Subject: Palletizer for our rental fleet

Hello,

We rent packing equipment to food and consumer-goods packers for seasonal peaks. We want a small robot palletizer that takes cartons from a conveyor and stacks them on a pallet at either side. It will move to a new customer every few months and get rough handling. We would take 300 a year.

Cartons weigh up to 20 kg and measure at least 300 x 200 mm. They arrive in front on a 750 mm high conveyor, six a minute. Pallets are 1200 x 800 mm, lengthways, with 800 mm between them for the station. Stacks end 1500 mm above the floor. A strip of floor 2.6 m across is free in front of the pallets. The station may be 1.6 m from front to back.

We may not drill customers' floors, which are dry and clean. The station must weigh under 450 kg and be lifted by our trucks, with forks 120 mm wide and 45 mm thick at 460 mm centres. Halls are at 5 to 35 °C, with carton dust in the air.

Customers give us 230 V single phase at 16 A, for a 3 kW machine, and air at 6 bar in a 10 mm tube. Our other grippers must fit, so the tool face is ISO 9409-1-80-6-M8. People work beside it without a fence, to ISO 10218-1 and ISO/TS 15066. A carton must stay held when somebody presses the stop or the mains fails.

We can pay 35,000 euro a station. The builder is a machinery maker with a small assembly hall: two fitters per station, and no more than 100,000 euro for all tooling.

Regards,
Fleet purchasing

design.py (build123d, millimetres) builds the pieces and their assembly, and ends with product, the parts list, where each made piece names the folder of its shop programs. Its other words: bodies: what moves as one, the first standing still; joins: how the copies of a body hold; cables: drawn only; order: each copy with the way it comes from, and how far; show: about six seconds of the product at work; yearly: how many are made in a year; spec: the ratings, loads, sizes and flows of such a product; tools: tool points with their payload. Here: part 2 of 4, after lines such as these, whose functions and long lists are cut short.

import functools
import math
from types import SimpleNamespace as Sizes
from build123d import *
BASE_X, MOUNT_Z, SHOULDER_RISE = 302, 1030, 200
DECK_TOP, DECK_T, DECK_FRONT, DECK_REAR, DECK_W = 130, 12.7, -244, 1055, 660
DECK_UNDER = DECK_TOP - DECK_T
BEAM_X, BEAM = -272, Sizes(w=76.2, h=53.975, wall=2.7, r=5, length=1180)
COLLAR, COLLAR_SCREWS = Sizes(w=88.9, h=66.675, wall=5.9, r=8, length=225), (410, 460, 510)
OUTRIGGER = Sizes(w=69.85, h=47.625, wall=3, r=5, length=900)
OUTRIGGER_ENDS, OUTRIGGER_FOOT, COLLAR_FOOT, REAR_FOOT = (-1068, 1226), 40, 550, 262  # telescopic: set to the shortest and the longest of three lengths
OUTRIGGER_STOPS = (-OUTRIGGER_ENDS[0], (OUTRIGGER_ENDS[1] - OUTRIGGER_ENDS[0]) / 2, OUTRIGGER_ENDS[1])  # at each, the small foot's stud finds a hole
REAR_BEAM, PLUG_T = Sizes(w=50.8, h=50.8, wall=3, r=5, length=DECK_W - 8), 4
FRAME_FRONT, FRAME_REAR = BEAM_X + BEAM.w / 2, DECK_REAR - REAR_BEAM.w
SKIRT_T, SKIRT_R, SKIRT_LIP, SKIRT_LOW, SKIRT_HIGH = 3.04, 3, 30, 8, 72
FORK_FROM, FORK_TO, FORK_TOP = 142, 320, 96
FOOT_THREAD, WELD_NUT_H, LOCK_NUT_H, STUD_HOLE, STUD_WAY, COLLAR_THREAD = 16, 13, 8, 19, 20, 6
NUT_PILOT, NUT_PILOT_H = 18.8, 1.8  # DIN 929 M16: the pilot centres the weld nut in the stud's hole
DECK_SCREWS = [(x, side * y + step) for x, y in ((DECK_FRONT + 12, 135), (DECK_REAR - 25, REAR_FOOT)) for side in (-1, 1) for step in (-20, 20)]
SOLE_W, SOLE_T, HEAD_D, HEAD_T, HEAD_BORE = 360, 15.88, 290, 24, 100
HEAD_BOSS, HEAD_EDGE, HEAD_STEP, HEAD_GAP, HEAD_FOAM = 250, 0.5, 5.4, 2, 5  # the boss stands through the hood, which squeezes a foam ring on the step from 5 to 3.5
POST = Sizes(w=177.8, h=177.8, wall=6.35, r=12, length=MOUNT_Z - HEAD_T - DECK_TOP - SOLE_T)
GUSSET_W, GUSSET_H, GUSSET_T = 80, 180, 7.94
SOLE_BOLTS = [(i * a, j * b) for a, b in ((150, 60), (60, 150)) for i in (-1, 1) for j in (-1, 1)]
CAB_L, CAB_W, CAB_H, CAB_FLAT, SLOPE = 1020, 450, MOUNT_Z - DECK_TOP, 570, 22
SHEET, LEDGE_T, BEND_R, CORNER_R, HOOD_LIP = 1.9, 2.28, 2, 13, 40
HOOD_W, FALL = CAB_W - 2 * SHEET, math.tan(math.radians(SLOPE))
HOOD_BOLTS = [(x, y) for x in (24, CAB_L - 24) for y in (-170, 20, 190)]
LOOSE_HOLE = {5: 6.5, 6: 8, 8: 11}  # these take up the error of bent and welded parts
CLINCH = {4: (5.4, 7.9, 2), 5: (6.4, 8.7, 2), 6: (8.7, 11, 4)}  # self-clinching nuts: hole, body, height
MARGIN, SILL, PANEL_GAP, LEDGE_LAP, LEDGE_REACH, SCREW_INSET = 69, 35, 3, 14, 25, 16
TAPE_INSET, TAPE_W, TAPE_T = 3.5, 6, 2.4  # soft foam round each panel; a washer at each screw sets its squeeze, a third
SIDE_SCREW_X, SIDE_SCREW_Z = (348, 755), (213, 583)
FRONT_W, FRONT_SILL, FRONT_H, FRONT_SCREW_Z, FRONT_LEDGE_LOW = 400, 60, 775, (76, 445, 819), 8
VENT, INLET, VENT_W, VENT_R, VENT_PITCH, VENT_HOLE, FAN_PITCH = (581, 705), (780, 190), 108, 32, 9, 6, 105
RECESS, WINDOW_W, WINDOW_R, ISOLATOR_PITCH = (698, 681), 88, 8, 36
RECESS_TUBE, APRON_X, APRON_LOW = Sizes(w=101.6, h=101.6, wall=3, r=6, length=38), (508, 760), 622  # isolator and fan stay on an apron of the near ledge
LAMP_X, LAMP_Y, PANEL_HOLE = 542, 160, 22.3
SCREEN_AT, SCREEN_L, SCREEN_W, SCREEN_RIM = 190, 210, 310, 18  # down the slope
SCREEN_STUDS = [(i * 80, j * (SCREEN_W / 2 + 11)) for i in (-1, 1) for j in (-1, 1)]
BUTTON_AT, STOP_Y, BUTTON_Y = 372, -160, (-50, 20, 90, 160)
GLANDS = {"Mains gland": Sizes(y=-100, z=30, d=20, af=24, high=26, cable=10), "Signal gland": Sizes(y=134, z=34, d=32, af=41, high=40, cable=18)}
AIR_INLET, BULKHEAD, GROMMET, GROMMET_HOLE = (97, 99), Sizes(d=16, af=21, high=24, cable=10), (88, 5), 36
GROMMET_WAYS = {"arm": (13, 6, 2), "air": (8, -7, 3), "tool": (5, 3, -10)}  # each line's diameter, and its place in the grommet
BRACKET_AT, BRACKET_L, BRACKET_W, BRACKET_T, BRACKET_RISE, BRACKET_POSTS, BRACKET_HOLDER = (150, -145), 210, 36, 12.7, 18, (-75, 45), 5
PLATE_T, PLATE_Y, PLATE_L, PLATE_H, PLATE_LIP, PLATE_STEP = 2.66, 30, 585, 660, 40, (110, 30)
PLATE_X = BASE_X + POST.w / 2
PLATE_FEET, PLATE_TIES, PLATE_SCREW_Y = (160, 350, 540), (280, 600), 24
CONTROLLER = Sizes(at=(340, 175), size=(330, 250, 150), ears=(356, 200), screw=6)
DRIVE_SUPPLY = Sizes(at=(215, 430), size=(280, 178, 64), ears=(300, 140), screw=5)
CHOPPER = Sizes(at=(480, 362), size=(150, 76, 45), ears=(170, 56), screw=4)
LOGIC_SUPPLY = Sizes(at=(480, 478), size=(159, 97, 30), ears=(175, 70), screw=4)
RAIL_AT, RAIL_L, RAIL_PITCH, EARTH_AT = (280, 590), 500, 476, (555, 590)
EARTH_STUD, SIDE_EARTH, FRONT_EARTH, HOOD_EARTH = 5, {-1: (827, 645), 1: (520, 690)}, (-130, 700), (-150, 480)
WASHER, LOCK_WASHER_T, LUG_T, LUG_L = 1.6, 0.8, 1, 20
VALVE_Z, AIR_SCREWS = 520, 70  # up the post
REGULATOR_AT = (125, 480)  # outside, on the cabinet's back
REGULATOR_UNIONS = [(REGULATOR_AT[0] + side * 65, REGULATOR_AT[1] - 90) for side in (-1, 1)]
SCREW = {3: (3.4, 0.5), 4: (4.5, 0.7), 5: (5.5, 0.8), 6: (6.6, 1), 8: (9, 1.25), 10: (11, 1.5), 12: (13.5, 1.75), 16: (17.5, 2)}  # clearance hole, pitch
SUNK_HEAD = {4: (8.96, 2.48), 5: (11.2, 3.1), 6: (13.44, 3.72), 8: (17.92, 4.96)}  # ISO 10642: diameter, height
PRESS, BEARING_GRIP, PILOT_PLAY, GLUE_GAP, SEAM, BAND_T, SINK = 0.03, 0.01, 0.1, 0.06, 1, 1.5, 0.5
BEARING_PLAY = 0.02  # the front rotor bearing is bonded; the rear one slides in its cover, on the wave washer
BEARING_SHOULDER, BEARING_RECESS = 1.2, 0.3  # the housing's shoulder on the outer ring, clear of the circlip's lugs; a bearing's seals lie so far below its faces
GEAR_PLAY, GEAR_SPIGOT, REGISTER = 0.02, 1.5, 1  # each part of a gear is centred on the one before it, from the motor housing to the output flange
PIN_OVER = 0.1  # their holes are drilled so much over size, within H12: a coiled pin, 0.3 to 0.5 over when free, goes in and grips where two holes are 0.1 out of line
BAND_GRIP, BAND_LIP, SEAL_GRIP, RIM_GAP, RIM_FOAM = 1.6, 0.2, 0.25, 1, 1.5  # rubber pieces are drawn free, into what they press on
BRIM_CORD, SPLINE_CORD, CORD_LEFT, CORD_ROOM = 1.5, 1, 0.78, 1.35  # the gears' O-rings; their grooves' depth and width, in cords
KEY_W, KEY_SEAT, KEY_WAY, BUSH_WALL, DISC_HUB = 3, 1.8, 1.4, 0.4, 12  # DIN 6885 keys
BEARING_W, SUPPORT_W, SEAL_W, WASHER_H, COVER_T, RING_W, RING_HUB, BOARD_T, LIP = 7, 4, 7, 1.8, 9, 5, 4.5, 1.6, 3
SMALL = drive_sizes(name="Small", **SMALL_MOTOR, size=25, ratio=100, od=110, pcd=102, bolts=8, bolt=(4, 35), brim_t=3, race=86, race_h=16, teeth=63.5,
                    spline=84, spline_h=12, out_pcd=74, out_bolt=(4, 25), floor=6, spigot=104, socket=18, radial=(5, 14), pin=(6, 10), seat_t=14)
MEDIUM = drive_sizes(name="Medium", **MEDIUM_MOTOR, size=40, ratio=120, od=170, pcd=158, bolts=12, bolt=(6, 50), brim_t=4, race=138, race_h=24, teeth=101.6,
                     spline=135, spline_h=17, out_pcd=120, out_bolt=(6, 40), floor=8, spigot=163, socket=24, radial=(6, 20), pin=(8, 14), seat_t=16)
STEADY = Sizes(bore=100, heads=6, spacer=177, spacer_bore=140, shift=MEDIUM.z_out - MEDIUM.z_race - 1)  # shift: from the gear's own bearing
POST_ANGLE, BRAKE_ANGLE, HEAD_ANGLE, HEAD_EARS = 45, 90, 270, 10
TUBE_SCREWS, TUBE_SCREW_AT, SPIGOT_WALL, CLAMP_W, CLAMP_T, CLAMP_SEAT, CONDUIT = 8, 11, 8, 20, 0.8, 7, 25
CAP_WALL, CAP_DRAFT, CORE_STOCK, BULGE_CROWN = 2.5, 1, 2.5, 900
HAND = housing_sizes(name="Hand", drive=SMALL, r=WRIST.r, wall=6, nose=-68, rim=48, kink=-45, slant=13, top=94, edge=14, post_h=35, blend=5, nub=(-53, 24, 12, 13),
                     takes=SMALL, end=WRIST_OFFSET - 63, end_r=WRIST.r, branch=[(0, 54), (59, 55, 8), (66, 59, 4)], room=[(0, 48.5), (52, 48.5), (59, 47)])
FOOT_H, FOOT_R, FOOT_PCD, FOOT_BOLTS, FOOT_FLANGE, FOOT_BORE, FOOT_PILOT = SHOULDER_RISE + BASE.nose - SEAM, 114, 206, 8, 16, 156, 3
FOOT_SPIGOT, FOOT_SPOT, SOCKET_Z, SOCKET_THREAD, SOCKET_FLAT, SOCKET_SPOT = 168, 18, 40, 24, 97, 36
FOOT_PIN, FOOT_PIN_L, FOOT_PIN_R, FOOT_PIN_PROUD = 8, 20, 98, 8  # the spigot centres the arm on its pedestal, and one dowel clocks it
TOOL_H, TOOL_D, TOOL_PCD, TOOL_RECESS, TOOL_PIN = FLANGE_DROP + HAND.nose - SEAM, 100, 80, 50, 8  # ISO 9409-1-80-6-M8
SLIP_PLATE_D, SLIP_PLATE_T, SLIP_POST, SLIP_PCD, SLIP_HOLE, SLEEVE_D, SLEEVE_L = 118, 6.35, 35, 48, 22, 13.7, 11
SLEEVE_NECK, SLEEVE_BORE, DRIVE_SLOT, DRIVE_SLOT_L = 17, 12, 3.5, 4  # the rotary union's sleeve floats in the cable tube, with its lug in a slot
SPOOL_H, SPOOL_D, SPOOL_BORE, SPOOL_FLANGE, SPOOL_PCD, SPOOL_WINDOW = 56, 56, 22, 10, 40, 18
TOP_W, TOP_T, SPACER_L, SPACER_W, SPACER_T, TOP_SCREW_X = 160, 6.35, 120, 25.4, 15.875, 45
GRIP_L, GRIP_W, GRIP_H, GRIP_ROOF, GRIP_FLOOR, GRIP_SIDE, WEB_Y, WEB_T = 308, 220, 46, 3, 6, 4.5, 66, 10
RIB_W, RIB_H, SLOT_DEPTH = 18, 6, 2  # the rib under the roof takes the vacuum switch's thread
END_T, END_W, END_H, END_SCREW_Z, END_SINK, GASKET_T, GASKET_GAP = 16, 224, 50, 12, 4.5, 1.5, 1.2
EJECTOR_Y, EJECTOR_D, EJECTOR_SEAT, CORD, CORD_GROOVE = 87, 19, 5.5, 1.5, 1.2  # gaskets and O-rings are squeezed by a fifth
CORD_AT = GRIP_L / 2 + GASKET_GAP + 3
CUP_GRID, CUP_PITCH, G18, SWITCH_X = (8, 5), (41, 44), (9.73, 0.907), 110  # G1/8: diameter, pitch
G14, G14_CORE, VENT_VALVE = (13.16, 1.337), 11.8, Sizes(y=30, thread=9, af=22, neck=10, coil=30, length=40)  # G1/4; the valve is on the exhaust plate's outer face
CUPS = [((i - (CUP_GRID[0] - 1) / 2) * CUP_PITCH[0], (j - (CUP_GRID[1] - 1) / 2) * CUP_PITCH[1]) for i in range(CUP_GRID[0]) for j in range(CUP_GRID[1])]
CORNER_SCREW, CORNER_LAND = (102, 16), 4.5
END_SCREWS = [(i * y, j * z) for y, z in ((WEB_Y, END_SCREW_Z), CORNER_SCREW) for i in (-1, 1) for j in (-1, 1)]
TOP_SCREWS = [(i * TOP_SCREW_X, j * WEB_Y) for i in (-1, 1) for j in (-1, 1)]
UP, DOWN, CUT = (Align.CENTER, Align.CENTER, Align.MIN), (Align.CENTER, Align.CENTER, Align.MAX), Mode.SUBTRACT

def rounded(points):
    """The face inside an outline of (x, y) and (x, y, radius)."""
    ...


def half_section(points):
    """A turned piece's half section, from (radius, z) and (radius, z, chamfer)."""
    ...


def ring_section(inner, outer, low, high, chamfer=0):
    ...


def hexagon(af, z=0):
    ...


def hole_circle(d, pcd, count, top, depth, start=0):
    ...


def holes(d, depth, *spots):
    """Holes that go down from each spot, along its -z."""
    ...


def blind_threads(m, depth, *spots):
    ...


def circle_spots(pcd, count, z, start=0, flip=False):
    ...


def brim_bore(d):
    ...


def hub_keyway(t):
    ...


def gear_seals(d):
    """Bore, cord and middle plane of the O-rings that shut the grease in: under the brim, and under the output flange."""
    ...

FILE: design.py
def seal_groove(bore, cord, z):
    wide, deep = CORD_ROOM * cord, CORD_LEFT * cord
    revolve(ring_section(bore + cord - wide, bore + cord + wide, z - deep / 2, z + deep / 2), Axis.Z, mode=CUT)


def make_flexspline(d):
    """Hat type: brim, diaphragm and cup. The brim's bore sits on the motor housing's spigot. The fine teeth are drawn smooth"""
    r, wall, low, brim, land = d.teeth / 2 - 0.2, 0.8, d.flange_t + GEAR_SPIGOT + 0.5, brim_bore(d), d.race / 2 + 0.2 - GEAR_PLAY / 2
    with BuildPart() as hat:
        revolve(half_section([(r - wall, d.z_out - 1), (r, d.z_out - 1), (r, low + wall, 1), (brim, low + wall), (brim, d.z_race + REGISTER - 0.2), (land, d.z_race + REGISTER - 0.2), (land, d.z_race),
                              (d.od / 2, d.z_race), (d.od / 2, d.flange_t), (brim, d.flange_t, 0.3), (brim, low), (r - wall, low, 1.4)]), Axis.Z)
        seal_groove(*gear_seals(d)[0])
        hole_circle(SCREW[d.bolt[0]][0], d.pcd, d.bolts, d.z_race, d.brim_t, 180 / d.bolts)
    return hat.part


def make_circular_spline(d):
    """Its collar sits in the bore of the output bearing's inner ring."""
    with BuildPart() as ring:
        revolve(ring_section(d.teeth, d.spline, d.z_spline, d.z_out, 0.4), Axis.Z)
        revolve(ring_section(d.teeth, d.teeth + 3 - GEAR_PLAY, d.z_spline - 2 * REGISTER, d.z_spline + 1), Axis.Z)
        seal_groove(*gear_seals(d)[1])
        hole_circle(SCREW[d.out_bolt[0]][0], d.out_pcd, d.bolts, d.z_out, d.spline_h)
    return ring.part


def make_wave_generator(d):
    """The cam with its thin ball bearing; the ellipse, a few tenths, is drawn round"""
    r, low, top, ball = d.teeth / 2 - 1.2, d.z_spline + 1, d.z_out - 2, 0.06 * d.teeth
    with BuildPart() as cam:
        revolve(half_section([(d.train.hub / 2, low, 0.4), (r, low, 0.4), (r, top, 0.4), (r - 0.4 * ball, top), (r - 0.4 * ball, top - 3), (r - 1.4 * ball, top - 3), (r - 1.4 * ball, top), (d.train.hub / 2, top)]), Axis.Z)
        hub_keyway(d.train)
    return cam.part


def roller_size(d):
    return d.race_h / 7


def make_output_bearing_outer(d):
    """The outer ring with its crossed rollers, which are drawn as one ring"""
    r, mid, roller, top = d.race / 2 + 0.2, d.z_race + d.race_h / 2, roller_size(d), d.z_race + d.race_h
    with BuildPart() as ring:
        revolve(half_section([(r, d.z_race), (d.od / 2, d.z_race, 0.5), (d.od / 2, top, 0.5), (r, top), (r, mid + roller), (r - roller, mid), (r, mid - roller)]), Axis.Z)
        hole_circle(SCREW[d.bolt[0]][0], d.pcd, d.bolts, top, d.race_h, 180 / d.bolts)
    return ring.part


def inner_ring_section(d, bore):
    r, mid, roller, low = d.race / 2 - 0.1, d.z_race + d.race_h / 2, roller_size(d) - 0.15, d.z_race + 1
    return half_section([(bore / 2, low), (r, low), (r, mid - roller), (r - roller, mid), (r, mid + roller), (r, d.z_spline), (bore / 2, d.z_spline)])


def make_output_bearing_inner(d):
    with BuildPart() as ring:
        revolve(inner_ring_section(d, d.teeth + 3), Axis.Z)
        hole_circle(d.out_bolt[0], d.out_pcd, d.bolts, d.z_spline, d.race_h - 3)
    return ring.part


def make_steady_bearing_inner(d):
    """The output's screws pass through it. It is built at the level of the gear's own bearing, and has a groove for an O-ring like the circular spline's."""
    bore, cord, z = gear_seals(d)[1]
    with BuildPart() as ring:
        revolve(inner_ring_section(d, STEADY.bore), Axis.Z)
        seal_groove(bore, cord, z - d.spline_h)
        hole_circle(SCREW[d.out_bolt[0]][0], d.out_pcd, d.bolts, d.z_spline, d.race_h)
    return ring.part


def bearing_spacer_section(stock=0):
    d, low = MEDIUM, MEDIUM.z_race + MEDIUM.race_h
    top, seat, bore, outside = d.z_race + STEADY.shift, (d.od + GEAR_PLAY) / 2, STEADY.spacer_bore / 2, STEADY.spacer / 2
    return [(bore, low - stock, 0.5), (seat - stock, low - stock), (seat - stock, low - LIP, 0.5), (outside, low - LIP, 0.5),
            (outside, top + LIP, 0.5), (seat - stock, top + LIP, 0.5), (seat - stock, top + stock), (bore, top + stock, 0.5)]


def make_bearing_spacer():
    """Its lips centre the base's two outer rings on each other. Its seats are ground to match the gear's circular spline, so that neither bearing is strained."""
    d = MEDIUM
    with BuildPart() as spacer:
        revolve(half_section(bearing_spacer_section()), Axis.Z)
        hole_circle(SCREW[d.bolt[0]][0], d.pcd, d.bolts, d.z_out, d.spline_h + 2, 180 / d.bolts)
    return spacer.part


def make_stator(d):
    low, outer, inner = d.z_stack - d.stack, d.stator - 2 * d.rim, d.stator_bore + 2.6
    with BuildPart() as stator:
        revolve(ring_section(d.stator_bore, d.stator, low, d.z_stack, 0.4), Axis.Z)
        revolve(ring_section(inner, outer, low - d.winding, d.z_stack + d.winding, 1.5), Axis.Z)  # the end windings
    return stator.part


def make_rotor(d):
    with BuildPart() as rotor:
        revolve(ring_section(d.rotor_bore, d.stator_bore - 1.2, d.z_stack - d.stack - 2, d.z_stack + 2, 0.4), Axis.Z)
    return rotor.part


def make_bearing_ring(bore, outside, width, outer):
    """One ring of a sealed thin ball bearing. The outer one carries the seals and the balls, which are drawn as a ridge in the inner one's track"""
    split, mid, track = (bore + 0.32 * (outside - bore)) / 2, width / 2, 0.08 * (outside - bore)
    r, back = (split + 0.1, outside / 2) if outer else (split, bore / 2)
    with BuildPart() as ring:
        revolve(half_section([(back, 0, 0.3), (back, width, 0.3), (r, width), (r, mid + track), (r - track, mid), (r, mid - track), (r, 0)]), Axis.Z)
        if outer:
            for low in (0, width - BEARING_RECESS):
                revolve(ring_section(bore, outside - 0.2 * (outside - bore), low, low + BEARING_RECESS), Axis.Z, mode=CUT)
    return ring.part


def make_wave_washer(t):
    """3 mm high when free and 1.8 as fitted, of 0.4 mm strip; drawn as the ring that its waves fill"""
    with BuildPart() as washer:
        revolve(ring_section(t.bearing - 5.5, t.bearing - 0.5, 0, WASHER_H), Axis.Z)
    return washer.part


def make_shaft_seal(t):
    r, lip = (t.bearing + SEAL_GRIP) / 2, t.journal / 2 - SEAL_GRIP
    with BuildPart() as seal:
        revolve(half_section([(lip + 1, 0), (r, 0, 0.4), (r, SEAL_W), (r - 1.2, SEAL_W), (r - 1.2, 1.5), (lip + 2.2, 1.5), (lip + 2.2, 6), (lip + 1, 6), (lip, 5), (lip + 1, 3)]), Axis.Z)
    return seal.part


def head_screw_spots(t, z):
    """On the brake's back, in the frame of the brake: z = 0 is its mounting face."""
    return [Rot(0, 0, HEAD_ANGLE) * Pos(t.ring / 2 + 4.5, y, z) * Rot(180, 0, 0) for y in (-HEAD_EARS, HEAD_EARS)]


def make_brake(t):
    """Pressure plate, armature and coil body round the friction disc."""
    r, hub, disc = t.brake / 2, t.hub / 2 + 3.4, t.brake_pcd / 2 - 3
    with BuildPart() as brake:
        revolve(half_section([(hub, 0), (r, 0), (r, -t.brake_h, 0.8), (hub, -t.brake_h), (hub, -6.2), (disc, -6.2), (disc, -2.8), (hub, -2.8)]), Axis.Z)
        hole_circle(SCREW[t.brake_screw[0]][0], t.brake_pcd, 3, 0, t.brake_h, BRAKE_ANGLE)
        holes(3, 6, *head_screw_spots(t, -t.brake_h))
    return brake.part


def make_brake_disc(t):
    bore, hub, disc = t.hub / 2, t.hub / 2 + 3, t.brake_pcd / 2 - 3.6
    with BuildPart() as rotor:
        revolve(half_section([(bore, 0, 0.4), (hub, 0), (hub, -3), (disc, -3), (disc, -6), (hub, -6), (hub, -DISC_HUB), (bore, -DISC_HUB)]), Axis.Z)
        hub_keyway(t)
    return rotor.part


def ring_screw_spot(t):
    """The top of the set screw in an output ring's hub; its tip bears on the cable tube."""
    return Pos((t.tube_end - BEARING_PLAY) / 2 + 4, 0, -RING_W - RING_HUB / 2) * Rot(0, 90, 0)


def make_encoder_ring(t, output):
    """The output ring is set off the support bearing with a feeler gauge, and is clamped by its hub, so that the joint can be opened again."""
    bore = t.tube_end if output else t.ring_seat
    with BuildPart() as ring:
        revolve(ring_section(bore, t.ring, -RING_W, 0, 0.3), Axis.Z)
        if output:
            revolve(ring_section(bore, bore + 8, -RING_W - RING_HUB, -1), Axis.Z)
            holes(3, 6, ring_screw_spot(t) * Pos(0, 0, 1))
    return ring.part


def make_encoder_head(t):
    with BuildPart() as head:
        with Locations(Rot(0, 0, HEAD_ANGLE) * Pos(t.ring / 2 + 4.9, 0, 0)):
            Box(9, 2 * HEAD_EARS + 7, 3, align=DOWN)
            Box(9, 13, 2 * RING_W + 2, align=DOWN)
        holes(SCREW[3][0], 3, *head_screw_spots(t, -3))
    return head.part


# ================================================================ base and pedestal
def make_box_tube(tube, *drillings):
    """A length of rectangular tube along z; each drilling is (diameter, spot) through one wall."""
    with BuildPart() as part:
        with BuildSketch():
            RectangleRounded(tube.w, tube.h, tube.r)
            RectangleRounded(tube.w - 2 * tube.wall, tube.h - 2 * tube.wall, tube.r - tube.wall, mode=CUT)
        extrude(amount=tube.length)
        for d, spot in drillings:
            holes(d, tube.wall + 0.5, spot)
    return part.part


def on_wall(tube, side, z, across=0):
    """A place on the wall that faces side (degrees from +x)."""
    return Rot(0, 0, side) * Pos((tube.h if side % 180 else tube.w) / 2, across, z) * Rot(0, 90, 0)


# The cross tubes lie along the product's y with their own +x toward the front and +y up.
COLLAR_FROM, COLLAR_SHIFT = BEAM.length / 2 - COLLAR.length, (COLLAR.h - BEAM.h) / 2 - COLLAR.wall
BEAM_HOLES = [(LOOSE_HOLE[COLLAR_THREAD], on_wall(BEAM, 0, BEAM.length / 2 + side * y, COLLAR_SHIFT)) for side in (-1, 1) for y in COLLAR_SCREWS]
BEAM_HOLES += [(d, on_wall(BEAM, 270, BEAM.length / 2 + y)) for d, y in ((STUD_WAY, -COLLAR_FOOT), (STUD_HOLE, 0), (STUD_WAY, COLLAR_FOOT))]
COLLAR_HOLES = {side: [(COLLAR_THREAD, on_wall(COLLAR, 0, y - COLLAR_FROM)) for y in COLLAR_SCREWS] + [(STUD_HOLE, on_wall(COLLAR, 180 + 90 * side, COLLAR_FOOT - COLLAR_FROM))] for side in (-1, 1)}
OUTRIGGER_HOLES = [(STUD_HOLE, on_wall(OUTRIGGER, 270, OUTRIGGER_FOOT))] + [(STUD_WAY, on_wall(OUTRIGGER, 270, end - COLLAR_FOOT)) for end in OUTRIGGER_STOPS]
REAR_BEAM_HOLES = [(STUD_HOLE, on_wall(REAR_BEAM, 270, REAR_BEAM.length / 2 + side * REAR_FOOT)) for side in (-1, 1)]
POST_HOLES = [(6, on_wall(POST, 0, z - SOLE_T, PLATE_Y + PLATE_SCREW_Y)) for z in PLATE_TIES]
POST_HOLES += [(6, on_wall(POST, 180, VALVE_Z, side * AIR_SCREWS / 2)) for side in (-1, 1)]
DECK_THREADS = {12: [(BASE_X + x, y) for x, y in SOLE_BOLTS], 8: HOOD_BOLTS + DECK_SCREWS + [(PLATE_X + x, PLATE_Y + PLATE_SCREW_Y) for x in PLATE_FEET]}


def make_deck():
    with BuildPart() as deck:
        extrude(rounded([(DECK_FRONT, -DECK_W / 2, 4), (DECK_REAR, -DECK_W / 2, 4), (DECK_REAR, DECK_W / 2, 4), (DECK_FRONT, DECK_W / 2, 4)]), DECK_T)
        for m, spots in DECK_THREADS.items():
            holes(m, DECK_T, *[(x, y, DECK_T) for x, y in spots])
    return deck.part


def bent_section(points, t):
    """The section of sheet bent along its outside: points are (x, y) at the ends and (x, y, inside radius) at the bends, all turning left."""
    ways = [(Vector(b[:2]) - Vector(a[:2])).normalized() for a, b in zip(points, points[1:])]
    lefts = [Vector(-w.Y, w.X) for w in ways]
    inner = [Vector(p[:2]) + (a + b) * (t / (1 + a.dot(b))) for p, a, b in zip(points, lefts[:1] + lefts, lefts + lefts[-1:])]
    return rounded([(*p[:2], *[r + t for r in p[2:]]) for p in points] + [(q.X, q.Y, *p[2:]) for p, q in zip(points, inner)][::-1])


def make_skirt():
    """The deck's side: a web, notched for the forks, with three lips turned under. Its outside is y = 0, the floor z = 0."""
    half = (FRAME_REAR - FRAME_FRONT) / 2
    with BuildPart() as skirt:
        extrude(Plane.XZ * rounded([(-half, FORK_TOP), (half, FORK_TOP), (half, DECK_UNDER), (-half, DECK_UNDER)]), -SKIRT_T)
        for start, end, low in ((-half, -FORK_TO, SKIRT_HIGH), (-FORK_FROM, FORK_FROM, SKIRT_LOW), (FORK_TO, half, SKIRT_HIGH)):
            extrude(Plane.YZ.offset(start) * bent_section([(0, FORK_TOP), (0, low, SKIRT_R), (SKIRT_LIP, low)], SKIRT_T), end - start)
    return skirt.part


def make_pedestal_sole():
    with BuildPart() as sole:
        with BuildSketch():
            RectangleRounded(SOLE_W, SOLE_W, 20)
            Circle(60, mode=CUT)
            with Locations(*SOLE_BOLTS):
                Circle(SCREW[12][0] / 2, mode=CUT)
        extrude(amount=SOLE_T)
    return sole.part


def make_pedestal_head():
    with BuildPart() as head:
        Cylinder(HEAD_D / 2, HEAD_T - HEAD_STEP, align=UP)
        Cylinder(HEAD_BOSS / 2, HEAD_T, align=UP)
        chamfer(head.edges().sort_by(Axis.Z)[-1], HEAD_EDGE)
        Hole(HEAD_BORE / 2)
        holes(FOOT_SPIGOT + PILOT_PLAY, FOOT_PILOT + 1, (0, 0, HEAD_T))
        hole_circle(10, FOOT_PCD, FOOT_BOLTS, HEAD_T, HEAD_T, 180 / FOOT_BOLTS)
        holes(FOOT_PIN, HEAD_T, (0, FOOT_PIN_R, HEAD_T))
    return head.part


def make_head_gasket():
    with BuildPart() as gasket:
        revolve(ring_section(HEAD_BOSS + 4 * HEAD_GAP, HEAD_D - 2, 0, HEAD_FOAM), Axis.Z)
    return gasket.part


def make_gusset():
    with BuildPart() as gusset:
        extrude(rounded([(12, 0), (GUSSET_W, 0), (GUSSET_W, 15), (15, GUSSET_H), (0, GUSSET_H), (0, 12)]), GUSSET_T)
    return gusset.part


# ================================================================ cabinet: x from its front, z from the deck
def side_outline(inset=0, sill=0, radii=(0, 0, 0)):
    """The cabinet's side in (x, z), drawn in by inset; radii at the rear shoulder, the ridge and the front shoulder."""
    top, ridge = CAB_H - inset, CAB_FLAT - inset * math.tan(math.radians(SLOPE / 2))
    corners = [(CAB_L - inset, top - (CAB_L - inset - ridge) * FALL), (ridge, top), (inset, top)]
    return [(CAB_L - inset, sill), *[(*p, r) if r else p for p, r in zip(corners, radii)], (inset, sill)]


def on_slope(along, y=0):
    """A place on the sloping top: x runs down it, z stands out."""
    return Pos(CAB_FLAT, y, CAB_H) * Rot(0, SLOPE, 0) * Pos(along, 0, 0)


def on_front(y, z):
    return Pos(0, y, z) * Rot(0, -90, 0)


def on_back(y, z):
    return Pos(CAB_L, y, z) * Rot(0, 90, 0)


def on_bracket(x, z=0):
    return Pos(BRACKET_AT[0] + x, BRACKET_AT[1], CAB_H + z)


def make_hood():
    """Front, top, slope and back in one bent strip, with a lip at each end for the deck's screws."""
    line = side_outline(radii=(CORNER_R, BEND_R, CORNER_R))
    line = [(CAB_L - HOOD_LIP, 0), (*line[0], BEND_R), *line[1:-1], (*line[-1], BEND_R), (HOOD_LIP, 0)]
    with BuildPart() as hood:
        extrude(Plane.XZ * bent_section(line, SHEET), HOOD_W / 2, both=True)
        with Locations(on_front(0, FRONT_SILL + FRONT_H / 2)):
            Box(FRONT_H, FRONT_W, 2 * SHEET + 1, mode=CUT)
        with Locations(on_slope(SCREEN_AT)):
            Box(SCREEN_L, SCREEN_W, 2 * SHEET + 1, mode=CUT)
        holes(SCREW[4][0], SHEET, *[on_slope(SCREEN_AT + x, y) for x, y in SCREEN_STUDS])
        holes(HEAD_BOSS + 2 * HEAD_GAP, SHEET, (BASE_X, 0, CAB_H))
        holes(GROMMET_HOLE, SHEET, (*GROMMET, CAB_H))
        holes(PANEL_HOLE, SHEET, *[Pos(LAMP_X, y, CAB_H) for y in (-LAMP_Y, LAMP_Y)], *[on_slope(BUTTON_AT, y) for y in (STOP_Y, *BUTTON_Y)])
        holes(SCREW[6][0], SHEET, *[on_bracket(x) for x in BRACKET_POSTS])
        holes(LOOSE_HOLE[8], SHEET, *[(x, y, SHEET) for x, y in HOOD_BOLTS])
        holes(EARTH_STUD, SHEET, on_back(*HOOD_EARTH))
        holes(SCREW[6][0], SHEET, *[on_back(REGULATOR_AT[0] + side * AIR_SCREWS / 2, REGULATOR_AT[1]) for side in (-1, 1)])
        holes(BULKHEAD.d + 0.2, SHEET, *[on_back(*spot) for spot in REGULATOR_UNIONS])
        for gland in GLANDS.values():
            holes(gland.d + 0.2, SHEET, on_front(gland.y, gland.z))
    return hood.part


def side_screws():
    inset = MARGIN + SCREW_INSET
    rear, shoulder, ridge, _, front = side_outline(inset, SILL + SCREW_INSET)
    top = [(x, ridge[1] - max(x - ridge[0], 0) * FALL) for x in SIDE_SCREW_X]
    return top + [(x, rear[1]) for x in SIDE_SCREW_X] + [(x, z) for x in (front[0], rear[0]) for z in SIDE_SCREW_Z]


def side_face(inset):
    """The side opening, drawn in by inset."""
    return rounded([(*p, 3) for p in side_outline(MARGIN + inset, SILL + inset)])


def make_side_frame():
    with BuildPart() as frame:
        with BuildSketch():
            add(rounded(side_outline(radii=(CORNER_R + SHEET, BEND_R + SHEET, CORNER_R + SHEET))))
            add(side_face(0), mode=CUT)
        extrude(amount=SHEET)
    return frame.part


def apron_face():
    return rounded([(APRON_X[0], APRON_LOW, 8), (APRON_X[1], APRON_LOW, 8), (APRON_X[1], CAB_H), (APRON_X[0], CAB_H)])


def make_side_ledge(near):
    """Spot-welded behind the opening: the panel lies on it. The near one's apron carries isolator and fan, so that the panel comes away bare."""
    with BuildPart() as ledge:
        with BuildSketch():
            add(side_face(-LEDGE_LAP))
            add(side_face(LEDGE_REACH) - apron_face() if near else side_face(LEDGE_REACH), mode=CUT)
            with Locations(*side_screws()):
                Circle(CLINCH[5][0] / 2, mode=CUT)
            if near:
                with Locations(VENT):
                    RectangleRounded(VENT_W, VENT_W, VENT_R, mode=CUT)
                with Locations(*fan_studs(*VENT)):
                    Circle(2, mode=CUT)
                with Locations(RECESS):
                    RectangleRounded(WINDOW_W, WINDOW_W, WINDOW_R, mode=CUT)
        extrude(amount=LEDGE_T)
    return ledge.part


def vent_holes(x, z):
    """A square grid, within a square with round corners."""
    count, flat = VENT_W // VENT_PITCH, VENT_W / 2 - VENT_R
    row = [(k - (count - 1) / 2) * VENT_PITCH for k in range(count)]
    return [(x + u, z + v) for u in row for v in row if math.hypot(max(abs(u) - flat, 0), max(abs(v) - flat, 0)) < VENT_R - VENT_HOLE / 2]


def fan_studs(x, z):
    return [(x + i * FAN_PITCH / 2, z + j * FAN_PITCH / 2) for i in (-1, 1) for j in (-1, 1)]


def make_side_panel(near):
    """The near one has the fan's vent and the isolator's window; the far one the air inlet with the filter's studs."""
    drillings = [(LOOSE_HOLE[5], side_screws()), (VENT_HOLE, vent_holes(*(VENT if near else INLET))), (EARTH_STUD, [SIDE_EARTH[-1 if near else 1]])]
    with BuildPart() as panel:
        with BuildSketch():
            add(side_face(PANEL_GAP))
            for d, spots in drillings + ([] if near else [(4, fan_studs(*INLET))]):
                with Locations(*spots):
                    Circle(d / 2, mode=CUT)
            if near:
                with Locations(RECESS):
                    RectangleRounded(WINDOW_W, WINDOW_W, WINDOW_R, mode=CUT)
        extrude(amount=SHEET)
    return panel.part


def make_side_gasket(near):
    """Foam tape round the panel's edge; on the near one, four more strips shut vent and window off against the apron."""
    reach, left = (WINDOW_W + TAPE_W + 1) / 2, APRON_X[0] + 2 * TAPE_W
    with BuildPart() as gasket:
        with BuildSketch():
            if near:
                with Locations(*[(x, RECESS[1] - reach) for x in (left, RECESS[0] - reach, RECESS[0] + reach)]):
                    Rectangle(TAPE_W, CAB_H, align=(Align.CENTER, Align.MIN))
                with Locations((left - TAPE_W / 2, RECESS[1] - reach)):
                    Rectangle(RECESS[0] + reach - left + TAPE_W, TAPE_W, align=(Align.MIN, Align.CENTER))
                add(side_face(TAPE_INSET + TAPE_W / 2), mode=Mode.INTERSECT)
            add(side_face(TAPE_INSET) - side_face(TAPE_INSET + TAPE_W))
        extrude(amount=TAPE_T)
    return gasket.part


FRONT_SCREWS = [(side * (FRONT_W / 2 - SCREW_INSET), z) for side in (-1, 1) for z in FRONT_SCREW_Z]


def front_face(inset):
    """The front opening, drawn in by inset."""
    return Pos(0, FRONT_SILL + FRONT_H / 2) * rounded([(i * (FRONT_W / 2 - inset), j * (FRONT_H / 2 - inset), 3) for i, j in ((-1, -1), (1, -1), (1, 1), (-1, 1))])


def make_front_panel():
    with BuildPart() as panel:
        with BuildSketch():
            add(front_face(PANEL_GAP))
            with Locations(*FRONT_SCREWS):
                Circle(LOOSE_HOLE[5] / 2, mode=CUT)
            with Locations(FRONT_EARTH):
                Circle(EARTH_STUD / 2, mode=CUT)
            with Locations(AIR_INLET):
                Circle(8.1, mode=CUT)
        extrude(amount=SHEET)
    return panel.part

def make_front_ledge():
    """A closed frame behind the front opening. Its sill reaches down behind the glands, whose nuts bear on it."""
    half, top = FRONT_W / 2 + LEDGE_LAP, FRONT_SILL + FRONT_H + LEDGE_LAP
    with BuildPart() as ledge:
        with BuildSketch():
            add(rounded([(-half, FRONT_LEDGE_LOW, 3), (half, FRONT_LEDGE_LOW, 3), (half, top, 3), (-half, top, 3)]))
            add(front_face(LEDGE_REACH), mode=CUT)
            with Locations(*FRONT_SCREWS):
                Circle(CLINCH[5][0] / 2, mode=CUT)
            for gland in GLANDS.values():
                with Locations((gland.y, gland.z)):
                    Circle(gland.d / 2 + 0.5, mode=CUT)
        extrude(amount=LEDGE_T)
    return ledge.part


def make_front_gasket():
    with BuildPart() as gasket:
        extrude(front_face(TAPE_INSET) - front_face(TAPE_INSET + TAPE_W), TAPE_T)
    return gasket.part


ISOLATOR_SCREWS = [(i * ISOLATOR_PITCH / 2, j * ISOLATOR_PITCH / 2) for i in (-1, 1) for j in (-1, 1)]


def make_recess_floor():
    """Welded all round onto the recess's tube, as that is onto the apron; its inside is z = 0."""
    side = RECESS_TUBE.w - RECESS_TUBE.wall
    with BuildPart() as floor:
        with BuildSketch():
            RectangleRounded(side, side, RECESS_TUBE.r - RECESS_TUBE.wall / 2)
        extrude(amount=-SHEET)
        holes(12, SHEET, (0, 0, 0))
        holes(SCREW[4][0], SHEET, *[(x, y, 0) for x, y in ISOLATOR_SCREWS])
    return floor.part


def ear_spots(unit):
    return [(i * unit.ears[0] / 2, j * unit.ears[1] / 2) for i in (-1, 1) for j in (-1, 1)]


def on_plate(x, z):
    """A place on the mounting plate's near face, in the plate's frame: x along the cabinet, y up, z out."""
    return Pos(x, 0, z) * Rot(90, 0, 0)


def make_mounting_plate():
    """Stands on the deck and is tied to the post; its near face is y = 0."""
    bend, (step_x, step_z) = PLATE_T + SKIRT_R, PLATE_STEP
    with BuildPart() as plate:
        extrude(Plane.XZ * rounded([(bend + 6, step_z), (step_x, step_z), (step_x, bend + 6), (PLATE_L, bend + 6), (PLATE_L, PLATE_H, 10), (bend + 6, PLATE_H)]), -PLATE_T)
        extrude(Plane.YZ.offset(step_x) * bent_section([(0, bend + 6), (0, 0, SKIRT_R), (PLATE_LIP, 0)], PLATE_T), PLATE_L - step_x)
        extrude(Pos(0, 0, step_z) * bent_section([(0, PLATE_LIP), (0, 0, SKIRT_R), (bend + 6, 0)], PLATE_T), PLATE_H - step_z)
        holes(LOOSE_HOLE[8], PLATE_T, *[(x, PLATE_SCREW_Y, PLATE_T) for x in PLATE_FEET])
        holes(LOOSE_HOLE[6], PLATE_T, *[Pos(PLATE_T, PLATE_SCREW_Y, z) * Rot(0, 90, 0) for z in PLATE_TIES])
        holes(EARTH_STUD, PLATE_T, on_plate(*EARTH_AT))
        for m, spots in plate_nuts():
            holes(CLINCH[m][0], PLATE_T, *[on_plate(*spot) for spot in spots])
    return plate.part


def plate_nuts():
    units = [(u.screw, [(u.at[0] + x, u.at[1] + z) for x, z in ear_spots(u)]) for u in (CONTROLLER, DRIVE_SUPPLY, LOGIC_SUPPLY, CHOPPER)]
    return units + [(5, [(RAIL_AT[0] + side * RAIL_PITCH / 2, RAIL_AT[1]) for side in (-1, 1)])]


def make_conduit_bracket():
    with BuildPart() as bar:
        with BuildSketch():
            RectangleRounded(BRACKET_L, BRACKET_W, 5)
        extrude(amount=BRACKET_T)
        holes(SCREW[6][0], BRACKET_T, *[(x, 0, BRACKET_T) for x in BRACKET_POSTS])
        holes(6, BRACKET_T, (BRACKET_HOLDER, 0, BRACKET_T))
    return bar.part


# ================================================================ gripper
SPOOL_SECTION = [(SPOOL_BORE / 2, 4, 0.5), ((TOOL_RECESS - PILOT_PLAY) / 2, 4, 0.5), ((TOOL_RECESS - PILOT_PLAY) / 2, 0), (TOOL_D / 2, 0, 0.5), (TOOL_D / 2, -SPOOL_FLANGE, 1),
                 (SPOOL_D / 2, -SPOOL_FLANGE, 2), (SPOOL_D / 2, -SPOOL_H, 0.5), (SPOOL_BORE / 2, -SPOOL_H, 0.5)]
SPOOL_PORTS = [Rot(0, 0, turn) * Pos(SPOOL_D / 2, 0, -SPOOL_H / 2) * Rot(0, 90, 0) for turn in (0, 180)]  # for the switch's lead and the air tube


def make_gripper_spool():
    with BuildPart() as spool:
        revolve(half_section(SPOOL_SECTION), Axis.Z)
        hole_circle(SCREW[8][0], TOOL_PCD, 6, 0, SPOOL_FLANGE)
        hole_circle(TOOL_PIN + 0.03, TOOL_PCD, 1, 0, SPOOL_FLANGE, 90)
        blind_threads(6, 14, *circle_spots(SPOOL_PCD, 4, -SPOOL_H, 45, flip=True))
        holes(SPOOL_WINDOW, SPOOL_D / 2, *SPOOL_PORTS)
    return spool.part


def make_gripper_plate():
    with BuildPart() as plate:
        with BuildSketch():
            RectangleRounded(TOP_W, TOP_W, 8)
        extrude(amount=TOP_T)
        holes(SCREW[5][0], TOP_T, *[(x, y, TOP_T) for x, y in TOP_SCREWS])
        hole_circle(SCREW[6][0], SPOOL_PCD, 4, TOP_T, TOP_T, 45)
    return plate.part


def make_gripper_spacer():
    with BuildPart() as spacer:
        Box(SPACER_L, SPACER_W, SPACER_T, align=UP)
        holes(SCREW[5][0], SPACER_T, *[(side * TOP_SCREW_X, 0, SPACER_T) for side in (-1, 1)])
    return spacer.part


def gripper_outline():
    """The profile in (y, z), with a slot along each side; its middle is the origin."""
    y, z = GRIP_W / 2, GRIP_H / 2
    side = [(y, -z, 1.5), (y, -2), (y - SLOT_DEPTH, -2), (y - SLOT_DEPTH, 4), (y, 4), (y, z, 1.5)]
    return side + [(-p[0], *p[1:]) for p in side[::-1]]


def gripper_chambers():
    low, top, walls = GRIP_FLOOR - GRIP_H / 2, GRIP_H / 2 - GRIP_ROOF, (GRIP_W / 2 - GRIP_SIDE, WEB_Y + WEB_T / 2, WEB_Y - WEB_T / 2)
    rib = [(RIB_W / 2, top, 1), (RIB_W / 2, GRIP_H / 2 - RIB_H, 1), (-RIB_W / 2, GRIP_H / 2 - RIB_H, 1), (-RIB_W / 2, top, 1)]
    y, z = (size - CORNER_LAND for size in CORNER_SCREW)
    outer = [(walls[1], low, 2), (y, low, 2), (y, -z, 2), (walls[0], -z, 2), (walls[0], z, 2), (y, z, 2), (y, top, 2), (walls[1], top, 2)]
    return [outer, [(-walls[2], low, 2), (walls[2], low, 2), (walls[2], top, 2), *rib, (-walls[2], top, 2)], [(-p[0], *p[1:]) for p in outer[::-1]]]


def gripper_end_spots():
    return [Pos(side * GRIP_L / 2, y, z) * Rot(0, 90 * side, 0) for side in (-1, 1) for y, z in END_SCREWS]


def make_gripper_body():
    with BuildPart() as body:
        with BuildSketch(Plane.YZ):
            add(rounded(gripper_outline()))
            add([rounded(chamber) for chamber in gripper_chambers()], mode=CUT)
        extrude(amount=GRIP_L / 2, both=True)
        holes(G18[0], GRIP_FLOOR + 0.5, *[Pos(x, y, -GRIP_H / 2) * Rot(180, 0, 0) for x, y in CUPS])
        holes(G18[0], RIB_H + 0.5, (SWITCH_X, 0, GRIP_H / 2))
        blind_threads(5, 12, *[(x, y, GRIP_H / 2) for x, y in TOP_SCREWS])
        blind_threads(4, 12, *gripper_end_spots())
    return body.part


def make_gripper_gasket():
    with BuildPart() as gasket:
        with BuildSketch():
            RectangleRounded(GRIP_W, GRIP_H, 1.5)
            add([rounded(chamber) for chamber in gripper_chambers()], mode=CUT)
            with Locations(*END_SCREWS):
                Circle(2.15, mode=CUT)
        extrude(amount=GASKET_T)
    return gasket.part


CROSSOVER = Sizes(x=WEB_Y - 6, w=30, h=12, deep=8)  # joins the chambers round the end of each web
INLET_PORTS = [Pos(side * EJECTOR_Y, END_H / 2, END_T / 2 + 1) * Rot(-90, 0, 0) for side in (-1, 1)]
VENT_PORT = Pos(VENT_VALVE.y, 0, END_T)


def make_end_plate(inlet):
    """Its inner face is z = 0. One takes the ejectors' nozzles and the air; their exhausts leave through the other, which takes the vent valve."""
    with BuildPart() as plate:
        with BuildSketch():
            RectangleRounded(END_W, END_H, 3)
        extrude(amount=END_T)
        with BuildSketch():
            with Locations((-CROSSOVER.x, 0), (CROSSOVER.x, 0)):
                RectangleRounded(CROSSOVER.w, CROSSOVER.h, 4)
        extrude(amount=CROSSOVER.deep, mode=CUT)
        seats = [Pos(side * EJECTOR_Y, 0, 0) * Rot(180, 0, 0) for side in (-1, 1)]
        holes(EJECTOR_D, EJECTOR_SEAT, *seats)
        with Locations(*seats):
            Cone(EJECTOR_D / 2, EJECTOR_D / 2 + 0.5, 0.5, align=DOWN, mode=CUT)  # lead-in for the O-ring
        holes(14, END_T - 3 if inlet else END_T, *seats)
        holes(SCREW[4][0], END_T, *[(x, y, END_T) for x, y in END_SCREWS])
        holes(8, END_SINK, *[(x, y, END_T) for x, y in END_SCREWS])
        if inlet:
            holes(8.8, END_H / 2, *INLET_PORTS)
            holes(G18[0], 9, *INLET_PORTS)
        else:
            holes(G14[0], END_T, VENT_PORT)
    return plate.part


# ================================================================ bought parts, to their catalogue sizes
SOCKET_HEAD, BUTTON_HEAD, NUT = {3: 5.5, 4: 7, 5: 8.5, 6: 10, 8: 13, 10: 16, 12: 18}, {4: (7.6, 2.2), 5: (9.5, 2.75), 8: (14, 4.4)}, {4: (7, 5), 5: (8, 6.2), 6: (10, 7)}
HEX_KEY = {3: 2.5, 4: 3, 5: 4, 6: 5, 8: 6, 10: 8, 12: 10}


def make_screw(standard, m, length):
    shank = [(0, -length), (m / 2, -length, 0.1 * m)]
    if standard == "ISO4762":
        head, key = [(m / 2, 0), (SOCKET_HEAD[m] / 2, 0), (SOCKET_HEAD[m] / 2, m, 0.1 * m), (0, m)], HEX_KEY[m]
    elif standard == "ISO7380":
        d, high = BUTTON_HEAD[m]
        head, key = [(m / 2, 0), (d / 2, 0), (d / 2, 0.15 * high), (0.42 * d, 0.55 * high), (0.26 * d, high), (0, high)], HEX_KEY[max(k for k in HEX_KEY if k < m)]
    elif standard == "ISO10642":
        head, key = [(m / 2, -SUNK_HEAD[m][1]), (SUNK_HEAD[m][0] / 2, 0), (0, 0)], HEX_KEY[max(k for k in HEX_KEY if k < m)]
    else:
        head, key = [(m / 2, 0), (0, 0)], m / 2
    with BuildPart() as screw:
        revolve(half_section(shank + head), Axis.Z)
        extrude(hexagon(key, head[-1][1]), -0.4 * m, mode=CUT)
    return screw.part


def make_nut(m, af, high):
    with BuildPart() as nut:
        extrude(hexagon(af), high)
        Hole(m / 2)
    return nut.part


def make_weld_nut():
    with BuildPart() as nut:
        add(make_nut(FOOT_THREAD, 24, WELD_NUT_H))
        revolve(ring_section(SCREW[FOOT_THREAD][0], NUT_PILOT, WELD_NUT_H, WELD_NUT_H + NUT_PILOT_H), Axis.Z)
    return nut.part


def make_washer(m):
    with BuildPart() as washer:
        revolve(ring_section(m + 0.4, 2 * m, 0, WASHER), Axis.Z)
    return washer.part


def make_clinch_nut(m):
    shank, body, high = CLINCH[m]
    with BuildPart() as nut:
        revolve(half_section([(m / 2, -0.9), (shank / 2, -0.9), (shank / 2, 0), (body / 2, 0), (body / 2, high), (m / 2, high)]), Axis.Z)
    return nut.part


def make_pin(d, length):
    with BuildPart() as pin:
        revolve(half_section([(0, 0), (d / 2, 0, 0.1 * d), (d / 2, length, 0.1 * d), (0, length)]), Axis.Z)
    return pin.part


def make_spring_pin(d, length):
    """As it sits in its hole, with its outer end at z = 0. The two and a quarter turns of strip are drawn as one wall"""
    r = (d + PIN_OVER + 0.01) / 2
    with BuildPart() as pin:
        revolve(half_section([(0.25 * d, -length), (r, -length, 0.1 * d), (r, 0, 0.1 * d), (0.25 * d, 0)]), Axis.Z)
    return pin.part


def make_standoff(m, length):
    """Male-female: it stands on z = 0 with its stud below."""
    with BuildPart() as post:
        extrude(hexagon(SOCKET_HEAD[m]), length)
        Cylinder(m / 2, 2 * m, align=DOWN)
        holes(m, 2 * m + 2, (0, 0, length))
    return post.part


# Each foot winds in by 6 or more, and out by 20 or more with its weld nut still full
FEET = {"Large foot": Sizes(d=116, pad=10, dish=20, top=88), "Small foot": Sizes(d=76, pad=7, dish=14, top=88), "Outrigger foot": Sizes(d=80, pad=32, dish=0, top=88)}


def make_foot_stud(foot):
    """The stud with its spanner flats, and the pressed steel dish of the amber feet."""
    r, low = foot.d / 2, foot.dish + 8 if foot.dish else foot.pad
    with BuildPart() as stud:
        if foot.dish:
            revolve(half_section([(0, foot.pad), (r, foot.pad), (r, foot.dish, 3), (18, foot.dish + 5), (13, low), (0, low)]), Axis.Z)
        extrude(hexagon(20, low), 7)
        revolve(half_section([(0, low), (FOOT_THREAD / 2, low), (FOOT_THREAD / 2, foot.top, 1), (0, foot.top)]), Axis.Z)
    return stud.part


def make_foot_pad(foot):
    r = foot.d / 2
    with BuildPart() as pad:
        revolve(Plane.XZ * rounded([(0, 0), (r, 0, 2), (r, foot.pad), (0, foot.pad)] if foot.dish else [(0, 0), (r, 0, 2), (r, 12, 4), (r - 11, foot.pad, 6), (0, foot.pad)]), Axis.Z)
    return pad.part


def make_tube_plug(tube):
    """Its ribs, which are larger than the tube's bore, are drawn as one smooth skirt"""
    with BuildPart() as plug:
        with BuildSketch():
            RectangleRounded(tube.w, tube.h, tube.r)
        extrude(amount=-PLUG_T)
        with BuildSketch():
            RectangleRounded(tube.w - 2 * tube.wall, tube.h - 2 * tube.wall, tube.r)
            RectangleRounded(tube.w - 2 * tube.wall - 5, tube.h - 2 * tube.wall - 5, 2, mode=CUT)
        extrude(amount=14)
    return plug.part


def make_gland(gland, thread=10):
    with BuildPart() as body:
        extrude(hexagon(gland.af), 7)
        revolve(half_section([(0, -thread), (gland.d / 2, -thread), (gland.d / 2, gland.high - 6), (gland.cable / 2 + 2, gland.high), (0, gland.high)]), Axis.Z)
        extrude(hexagon(gland.af - 1, 10), gland.high - 17)
        Hole(gland.cable / 2 + 0.2)
    return body.part


AIR_FITTING, ARM_SOCKET = Sizes(d=G18[0], af=14, high=24, cable=8), Sizes(d=SOCKET_THREAD, af=29, high=44, cable=13)


def make_air_fitting():
    with BuildPart() as fitting:
        extrude(hexagon(AIR_FITTING.af), 9)
        revolve(half_section([(0, -7), (G18[0] / 2, -7, 0.5), (G18[0] / 2, 1), (6.8, 1), (6.8, 19), (5.5, 19), (5.5, 21), (7, 21), (7, 23), (0, 23)]), Axis.Z)
        Hole(3)
        holes(AIR_FITTING.cable + 0.2, 17, (0, 0, 23))
    return fitting.part


def make_grommet():
    """Solid rubber with a hole that grips each line; the slits by which they are laid in are left out"""
    r = GROMMET_HOLE / 2
    with BuildPart() as grommet:
        revolve(half_section([(0, 3), (r + 4, 3, 1), (r + 4, 0), (r, 0), (r, -SHEET), (r + 3, -SHEET), (r + 1, -SHEET - 3), (0, -SHEET - 3)]), Axis.Z)
        for d, x, y in GROMMET_WAYS.values():
            holes(d, SHEET + 6, (x, y, 3))
    return grommet.part


def make_panel_body(collar, high, deep):
    """The body of a 22 mm lamp or button: collar in front, thread through the panel, terminals behind."""
    with BuildPart() as body:
        revolve(half_section([(0, high), (collar / 2, high, 1), (collar / 2, 0), (11, 0), (11, -14), (0, -14)]), Axis.Z)
        with Locations((0, 0, -14)):
            Box(15, 15, deep - 14, align=DOWN)
    return body.part


def make_panel_ring():
    with BuildPart() as ring:
        revolve(ring_section(22, 29, -SHEET - 6, -SHEET, 0.5), Axis.Z)
    return ring.part


def make_lamp_dome():
    with BuildPart() as dome:
        revolve(Plane.XZ * rounded([(0, 14), (21, 14), (21, 24, 14), (8, 35, 3), (8, 38, 1), (0, 38)]), Axis.Z)
    return dome.part


def make_stop_head():
    with BuildPart() as head:
        revolve(Plane.XZ * rounded([(0, 11), (9, 11), (9, 21), (20, 25, 1), (20, 39, 7), (0, 39)]), Axis.Z)
    return head.part


def make_touchscreen():
    with BuildPart() as screen:
        with BuildSketch():
            RectangleRounded(SCREEN_L + 2 * SCREEN_RIM, SCREEN_W + 2 * SCREEN_RIM, 8)
        extrude(amount=5)
        Box(SCREEN_L - 1, SCREEN_W - 1, 42, align=DOWN)
        with Locations((0, 0, 5)):
            Box(168, 296, 1, mode=CUT)  # 13.3 inch
        with Locations(*SCREEN_STUDS):
            Cylinder(2, 10, align=DOWN)
    return screen.part


def make_fan():
    with BuildPart() as fan:
        with BuildSketch():
            RectangleRounded(120, 120, 6)
            Circle(57.8, mode=CUT)
        extrude(amount=4)
        revolve(ring_section(115.6, 119, 0, 25), Axis.Z)
        Cylinder(21, 23, align=UP)
        with PolarLocations(39, 4, 45):
            Box(40, 5, 3, align=UP)
        with Locations((0, 0, 13)), PolarLocations(37, 7), Locations(Rot(35, 0, 0)):
            Box(37, 26, 1.2)
        holes(4.3, 4, *[(x, y, 4) for x, y in fan_studs(0, 0)])
    return fan.part


def make_inlet_filter():
    with BuildPart() as mat:
        with BuildSketch():
            RectangleRounded(124, 124, 6)
        extrude(amount=4)
        Cylinder(58, 12, align=UP)
        with Locations((0, 0, 12)), GridLocations(0, 12, 1, 7):
            Box(80, 7, 24, mode=CUT)
        holes(4.3, 4, *[(x, y, 4) for x, y in fan_studs(0, 0)])
    return mat.part


def make_isolator_plate():
    with BuildPart() as plate:
        with BuildSketch():
            RectangleRounded(48, 48, 3)
        extrude(amount=5)
        Hole(6)
        holes(SCREW[4][0], 5, *[(x, y, 5) for x, y in ISOLATOR_SCREWS])
    return plate.part


def make_isolator_knob():
    with BuildPart() as knob:
        revolve(half_section([(0, 0), (6, 0), (6, 5), (19, 5), (19, 17, 2), (0, 17)]), Axis.Z)
        with BuildSketch(Plane.XY.offset(17)):
            with Locations((5, 0)):
                SlotOverall(48, 11)
        extrude(amount=16, taper=3)
    return knob.part


def make_isolator_body():
    with BuildPart() as body:
        with Locations((0, 0, -SHEET)):
            Box(46, 46, 52, align=DOWN)
        Cylinder(5.5, SHEET, align=DOWN)
        holes(4, 10, *[(x, y, -SHEET) for x, y in ISOLATOR_SCREWS])
    return body.part


def make_cased_unit(unit):
    """A cased supply or controller on its back plate, with vent slots and a row of terminals along the lower edge."""
    long, wide, high = unit.size
    with BuildPart() as case:
        Box(unit.ears[0] + 16, wide, 2, align=UP)
        Box(long, wide, high, align=UP)
        with Locations((0, 0.15 * wide, high)), GridLocations(long / 12, 0, 10, 1):
            Box(long / 30, 0.45 * wide, 3, mode=CUT)
        with Locations((0, -wide / 2, high)):
            Box(0.8 * long, 24, 16, mode=CUT)
        holes(SCREW[unit.screw][0], 2, *[(x, y, 2) for x, y in ear_spots(unit)])
    return case.part


def make_lock_washer():
    with BuildPart() as washer:
        revolve(ring_section(5.3, 10, 0, LOCK_WASHER_T), Axis.Z)
    return washer.part


def make_ring_lug():
    with BuildPart() as lug:
        Cylinder(5, LUG_T, align=UP)
        with Locations((0, LUG_L / 4, 0)):
            Box(5, LUG_L / 2, LUG_T, align=UP)
        with Locations(Pos(0, LUG_L, 2.5) * Rot(90, 0, 0)):
            Cylinder(2.8, LUG_L / 2 + 1, align=UP)
        holes(5.3, LUG_T, (0, 0, LUG_T))
    return lug.part


def rail_section():
    """EN 60715 top-hat rail, 35 x 7.5, in (y, z)."""
    half = [(13.5, 0), (13.5, 6.5), (17.5, 6.5), (17.5, 7.5), (12.5, 7.5), (12.5, 1)]
    return Plane.YZ * rounded([(-y, z) for y, z in half[::-1]] + half)


def make_rail():
    with BuildPart() as rail:
        extrude(rail_section(), RAIL_L / 2, both=True)
        holes(SCREW[5][0], 1, *[(side * RAIL_PITCH / 2, 0, 1) for side in (-1, 1)])
    return rail.part


def make_rail_unit(size):
    (wide, tall, deep), hook = size, 16.9
    with BuildPart() as unit:
        with Locations((0, 0, 3)):
            Box(wide, tall, 0.65 * deep, align=UP)
            Box(wide, 0.55 * tall, deep, align=UP)
        extrude(Plane.YZ * rounded([(-hook, 0), (hook, 0), (hook, 6.5), (17.5, 6.5), (17.5, 7.5), (-17.5, 7.5), (-17.5, 6.5), (-hook, 6.5)]), wide, both=True, mode=CUT)
    return unit.part


GAUGE_PORT = Pos(0, 0, 52)  # on the valve's front, for the pressure switch


def make_air_unit(bowl):
    """A filter-regulator with gauge and bowl, or a solenoid valve with its coil, on a wall bracket at z = 0."""
    with BuildPart() as unit:
        Box(AIR_SCREWS + 16, 30, 3, align=UP)
        Box(50, 46, 52, align=UP)
        with Locations(Pos(0, 0, 29) * Rot(90, 0, 0)):
            Cylinder(20 if bowl else 14, 115 if bowl else 40, align=UP)
            Cylinder(16, 70, align=DOWN)
        if bowl:
            Cylinder(20, 68, align=UP)
            with Locations(Pos(0, 0, 29) * Rot(90, 0, 0)):
                Cylinder(4, 130, align=UP)  # the bowl's drain
        else:
            holes(G18[0], 8, GAUGE_PORT)
        holes(SCREW[6][0], 3, *[(side * AIR_SCREWS / 2, 0, 3) for side in (-1, 1)])
    return unit.part


def make_bracket_post():
    with BuildPart() as post:
        revolve(ring_section(SCREW[6][0], 18, 0, BRACKET_RISE), Axis.Z)
    return post.part


HOLDER_RISE = 20  # from the holder's foot to the conduit's middle


def make_conduit_holder():
    """A hinged ring round the conduit, which runs along y; its foot is z = 0."""
    with BuildPart() as holder:
        Box(16, CLAMP_W, HOLDER_RISE, align=UP)
        with Locations(Pos(0, 0, HOLDER_RISE) * Rot(90, 0, 0)):
            Cylinder(CONDUIT / 2 + 5, CLAMP_W)
            with Locations((0, CONDUIT / 2 + 8, 0)):
                Box(9, 12, CLAMP_W - 4)
            Cylinder(CONDUIT / 2 + 0.3, CLAMP_W, mode=CUT)
        Cylinder(3, CLAMP_SEAT - 1, align=DOWN)
    return holder.part


def make_band_clamp(tube):
    """A stainless band with its two worm screws, and a flat seat for the holder toward +x."""
    r = tube.d / 2
    with BuildPart() as clamp:
        Cylinder(r + CLAMP_T, CLAMP_W)
        with Locations((r, 0, 0)):
            Box(2 * CLAMP_SEAT, 16, CLAMP_W)
        holes(6, CLAMP_SEAT + 1, Pos(r + CLAMP_SEAT, 0, 0) * Rot(0, 90, 0))
        for side in (-55, 55):
            with Locations(Rot(0, 0, side) * Pos(r + 4, 0, 0)):
                Box(10, 20, 14)
                Cylinder(4, 32, rotation=(90, 0, 0))
        Cylinder(r, CLAMP_W, mode=CUT)
    return clamp.part


SLIP_RING_Z = HAND.boss + CAP_WALL + SLIP_POST + SLIP_PLATE_T


UNION_W, UNION_H = 54, 27
UNION_PORT = Pos(0, -UNION_W / 2, 13) * Rot(90, 0, 0)  # on the case's far side


def make_slip_ring():
    """A rotary union: the air passage is in its square foot, the slip ring above it."""
    bore = SLEEVE_NECK / 2 + 0.2
    with BuildPart() as case:
        with BuildSketch():
            RectangleRounded(UNION_W, UNION_W, 11)
            Circle(bore, mode=CUT)
        extrude(amount=UNION_H)
        revolve(half_section([(bore, UNION_H), (22, UNION_H), (22, 72, 2), (0, 72), (0, 40), (bore + 3, 40), (bore + 3, 30), (bore, 30)]), Axis.Z)
        holes(4, 10, *circle_spots(SLIP_PCD, 4, 0, 45, flip=True))
        holes(G18[0], 9, UNION_PORT)
    return case.part


def make_slip_ring_rotor():
    """Its sleeve carries the air tube and the gripper's leads down into the cable tube, which turns it by the lug. Its bearings are drawn as one collar"""
    end, r, neck = HAND.seat - SMALL.z_tube - SLIP_RING_Z, (SLEEVE_D - PILOT_PLAY) / 2, SLEEVE_NECK / 2
    with BuildPart() as rotor:
        revolve(half_section([(SLEEVE_BORE / 2, end + 1 - SLEEVE_L), (r, end + 1 - SLEEVE_L, 0.5), (r, end + 1), (neck, end + 3),
                              (neck, 30.2), (neck + 3, 30.2), (neck + 3, 39.8), (SLEEVE_BORE / 2, 39.8)]), Axis.Z)
        with Locations((r + 0.7, 0, end + 3)):
            Box(2, DRIVE_SLOT - PILOT_PLAY, DRIVE_SLOT_L + 2, align=DOWN)
    return rotor.part


def make_sleeve_seal():
    """Snaps into the hand cap's hole; its lip runs on the union's sleeve."""
    r, lip = SLIP_HOLE / 2, SLEEVE_NECK / 2 - SEAL_GRIP
    with BuildPart() as seal:
        revolve(half_section([(lip, 2), (r + 2.5, 2, 1), (r + 2.5, 0), (r, 0), (r, -CAP_WALL), (r + 0.8, -CAP_WALL), (r, -CAP_WALL - 1.5), (lip + 1.2, -CAP_WALL - 1.5), (lip + 1.2, 0), (lip, 1)]), Axis.Z)
    return seal.part


Y_PIECE = Sizes(stem=20, branch=22, pitch=15)


def make_y_piece():
    """The stem looks down, the two branches up."""
    y, bore = Y_PIECE, AIR_FITTING.cable / 2 + 0.1
    with BuildPart() as union:
        Cylinder(7, y.stem, align=DOWN)
        with BuildSketch():
            SlotOverall(y.pitch + 14, 14)
        extrude(amount=y.branch)
        with BuildSketch(Plane.XY.offset(2)):
            SlotOverall(y.pitch + 6, 6)
        extrude(amount=y.branch - 16, mode=CUT)
        holes(6, y.stem + 3, (0, 0, 3))
        holes(2 * bore, 16, Pos(0, 0, -y.stem) * Rot(180, 0, 0), *[Pos(side * y.pitch / 2, 0, y.branch) for side in (-1, 1)])
    return union.part


def make_cup_fitting():
    with BuildPart() as fitting:
        extrude(hexagon(14), -5)
        revolve(half_section([(0, -12), (4, -12), (4, 0), (G18[0] / 2, 0), (G18[0] / 2, GRIP_FLOOR, 0.5), (0, GRIP_FLOOR)]), Axis.Z)
        Hole(0.4)  # an uncovered cup leaks 4.5 l/min, so the smallest carton, on 24 cups, is still held with 850 N
    return fitting.part


def make_cup():
    outside = [(6.4, -5), (6.4, -12), (18.4, -18), (18.4, -20), (11, -26), (18.4, -32), (18.4, -34), (11, -40), (20, -49)]
    with BuildPart() as cup:
        revolve(half_section(outside + [(r - 2.4, z) for r, z in outside[::-1]]), Axis.Z)
    return cup.part


def make_ejector():
    """A three-stage cartridge with its through-flow silencer, from end plate to end plate; it sucks through its side windows."""
    half, r = GRIP_L / 2 + GASKET_GAP + EJECTOR_SEAT - 0.4, (EJECTOR_D - PILOT_PLAY) / 2
    with BuildPart() as ejector:
        revolve(half_section([(1.2, -half), (r, -half, 0.4), (r, half, 0.4), (7, half), (7, 110 - half), (2.5, 20 - half), (1.2, 12 - half)]), Axis.Z)
        for z in (-CORD_AT, CORD_AT):
            revolve(ring_section(EJECTOR_D - 2 * CORD_GROOVE, EJECTOR_D, z - 1, z + 1), Axis.Z, mode=CUT)
        with Locations(*[(0, 0, z - half) for z in (30, 60, 90)]):
            Box(2 * EJECTOR_D, 4, 14, mode=CUT)
    return ejector.part


def make_o_ring(bore, cord):
    with BuildPart() as ring:
        Torus((bore + cord) / 2, cord / 2)
    return ring.part
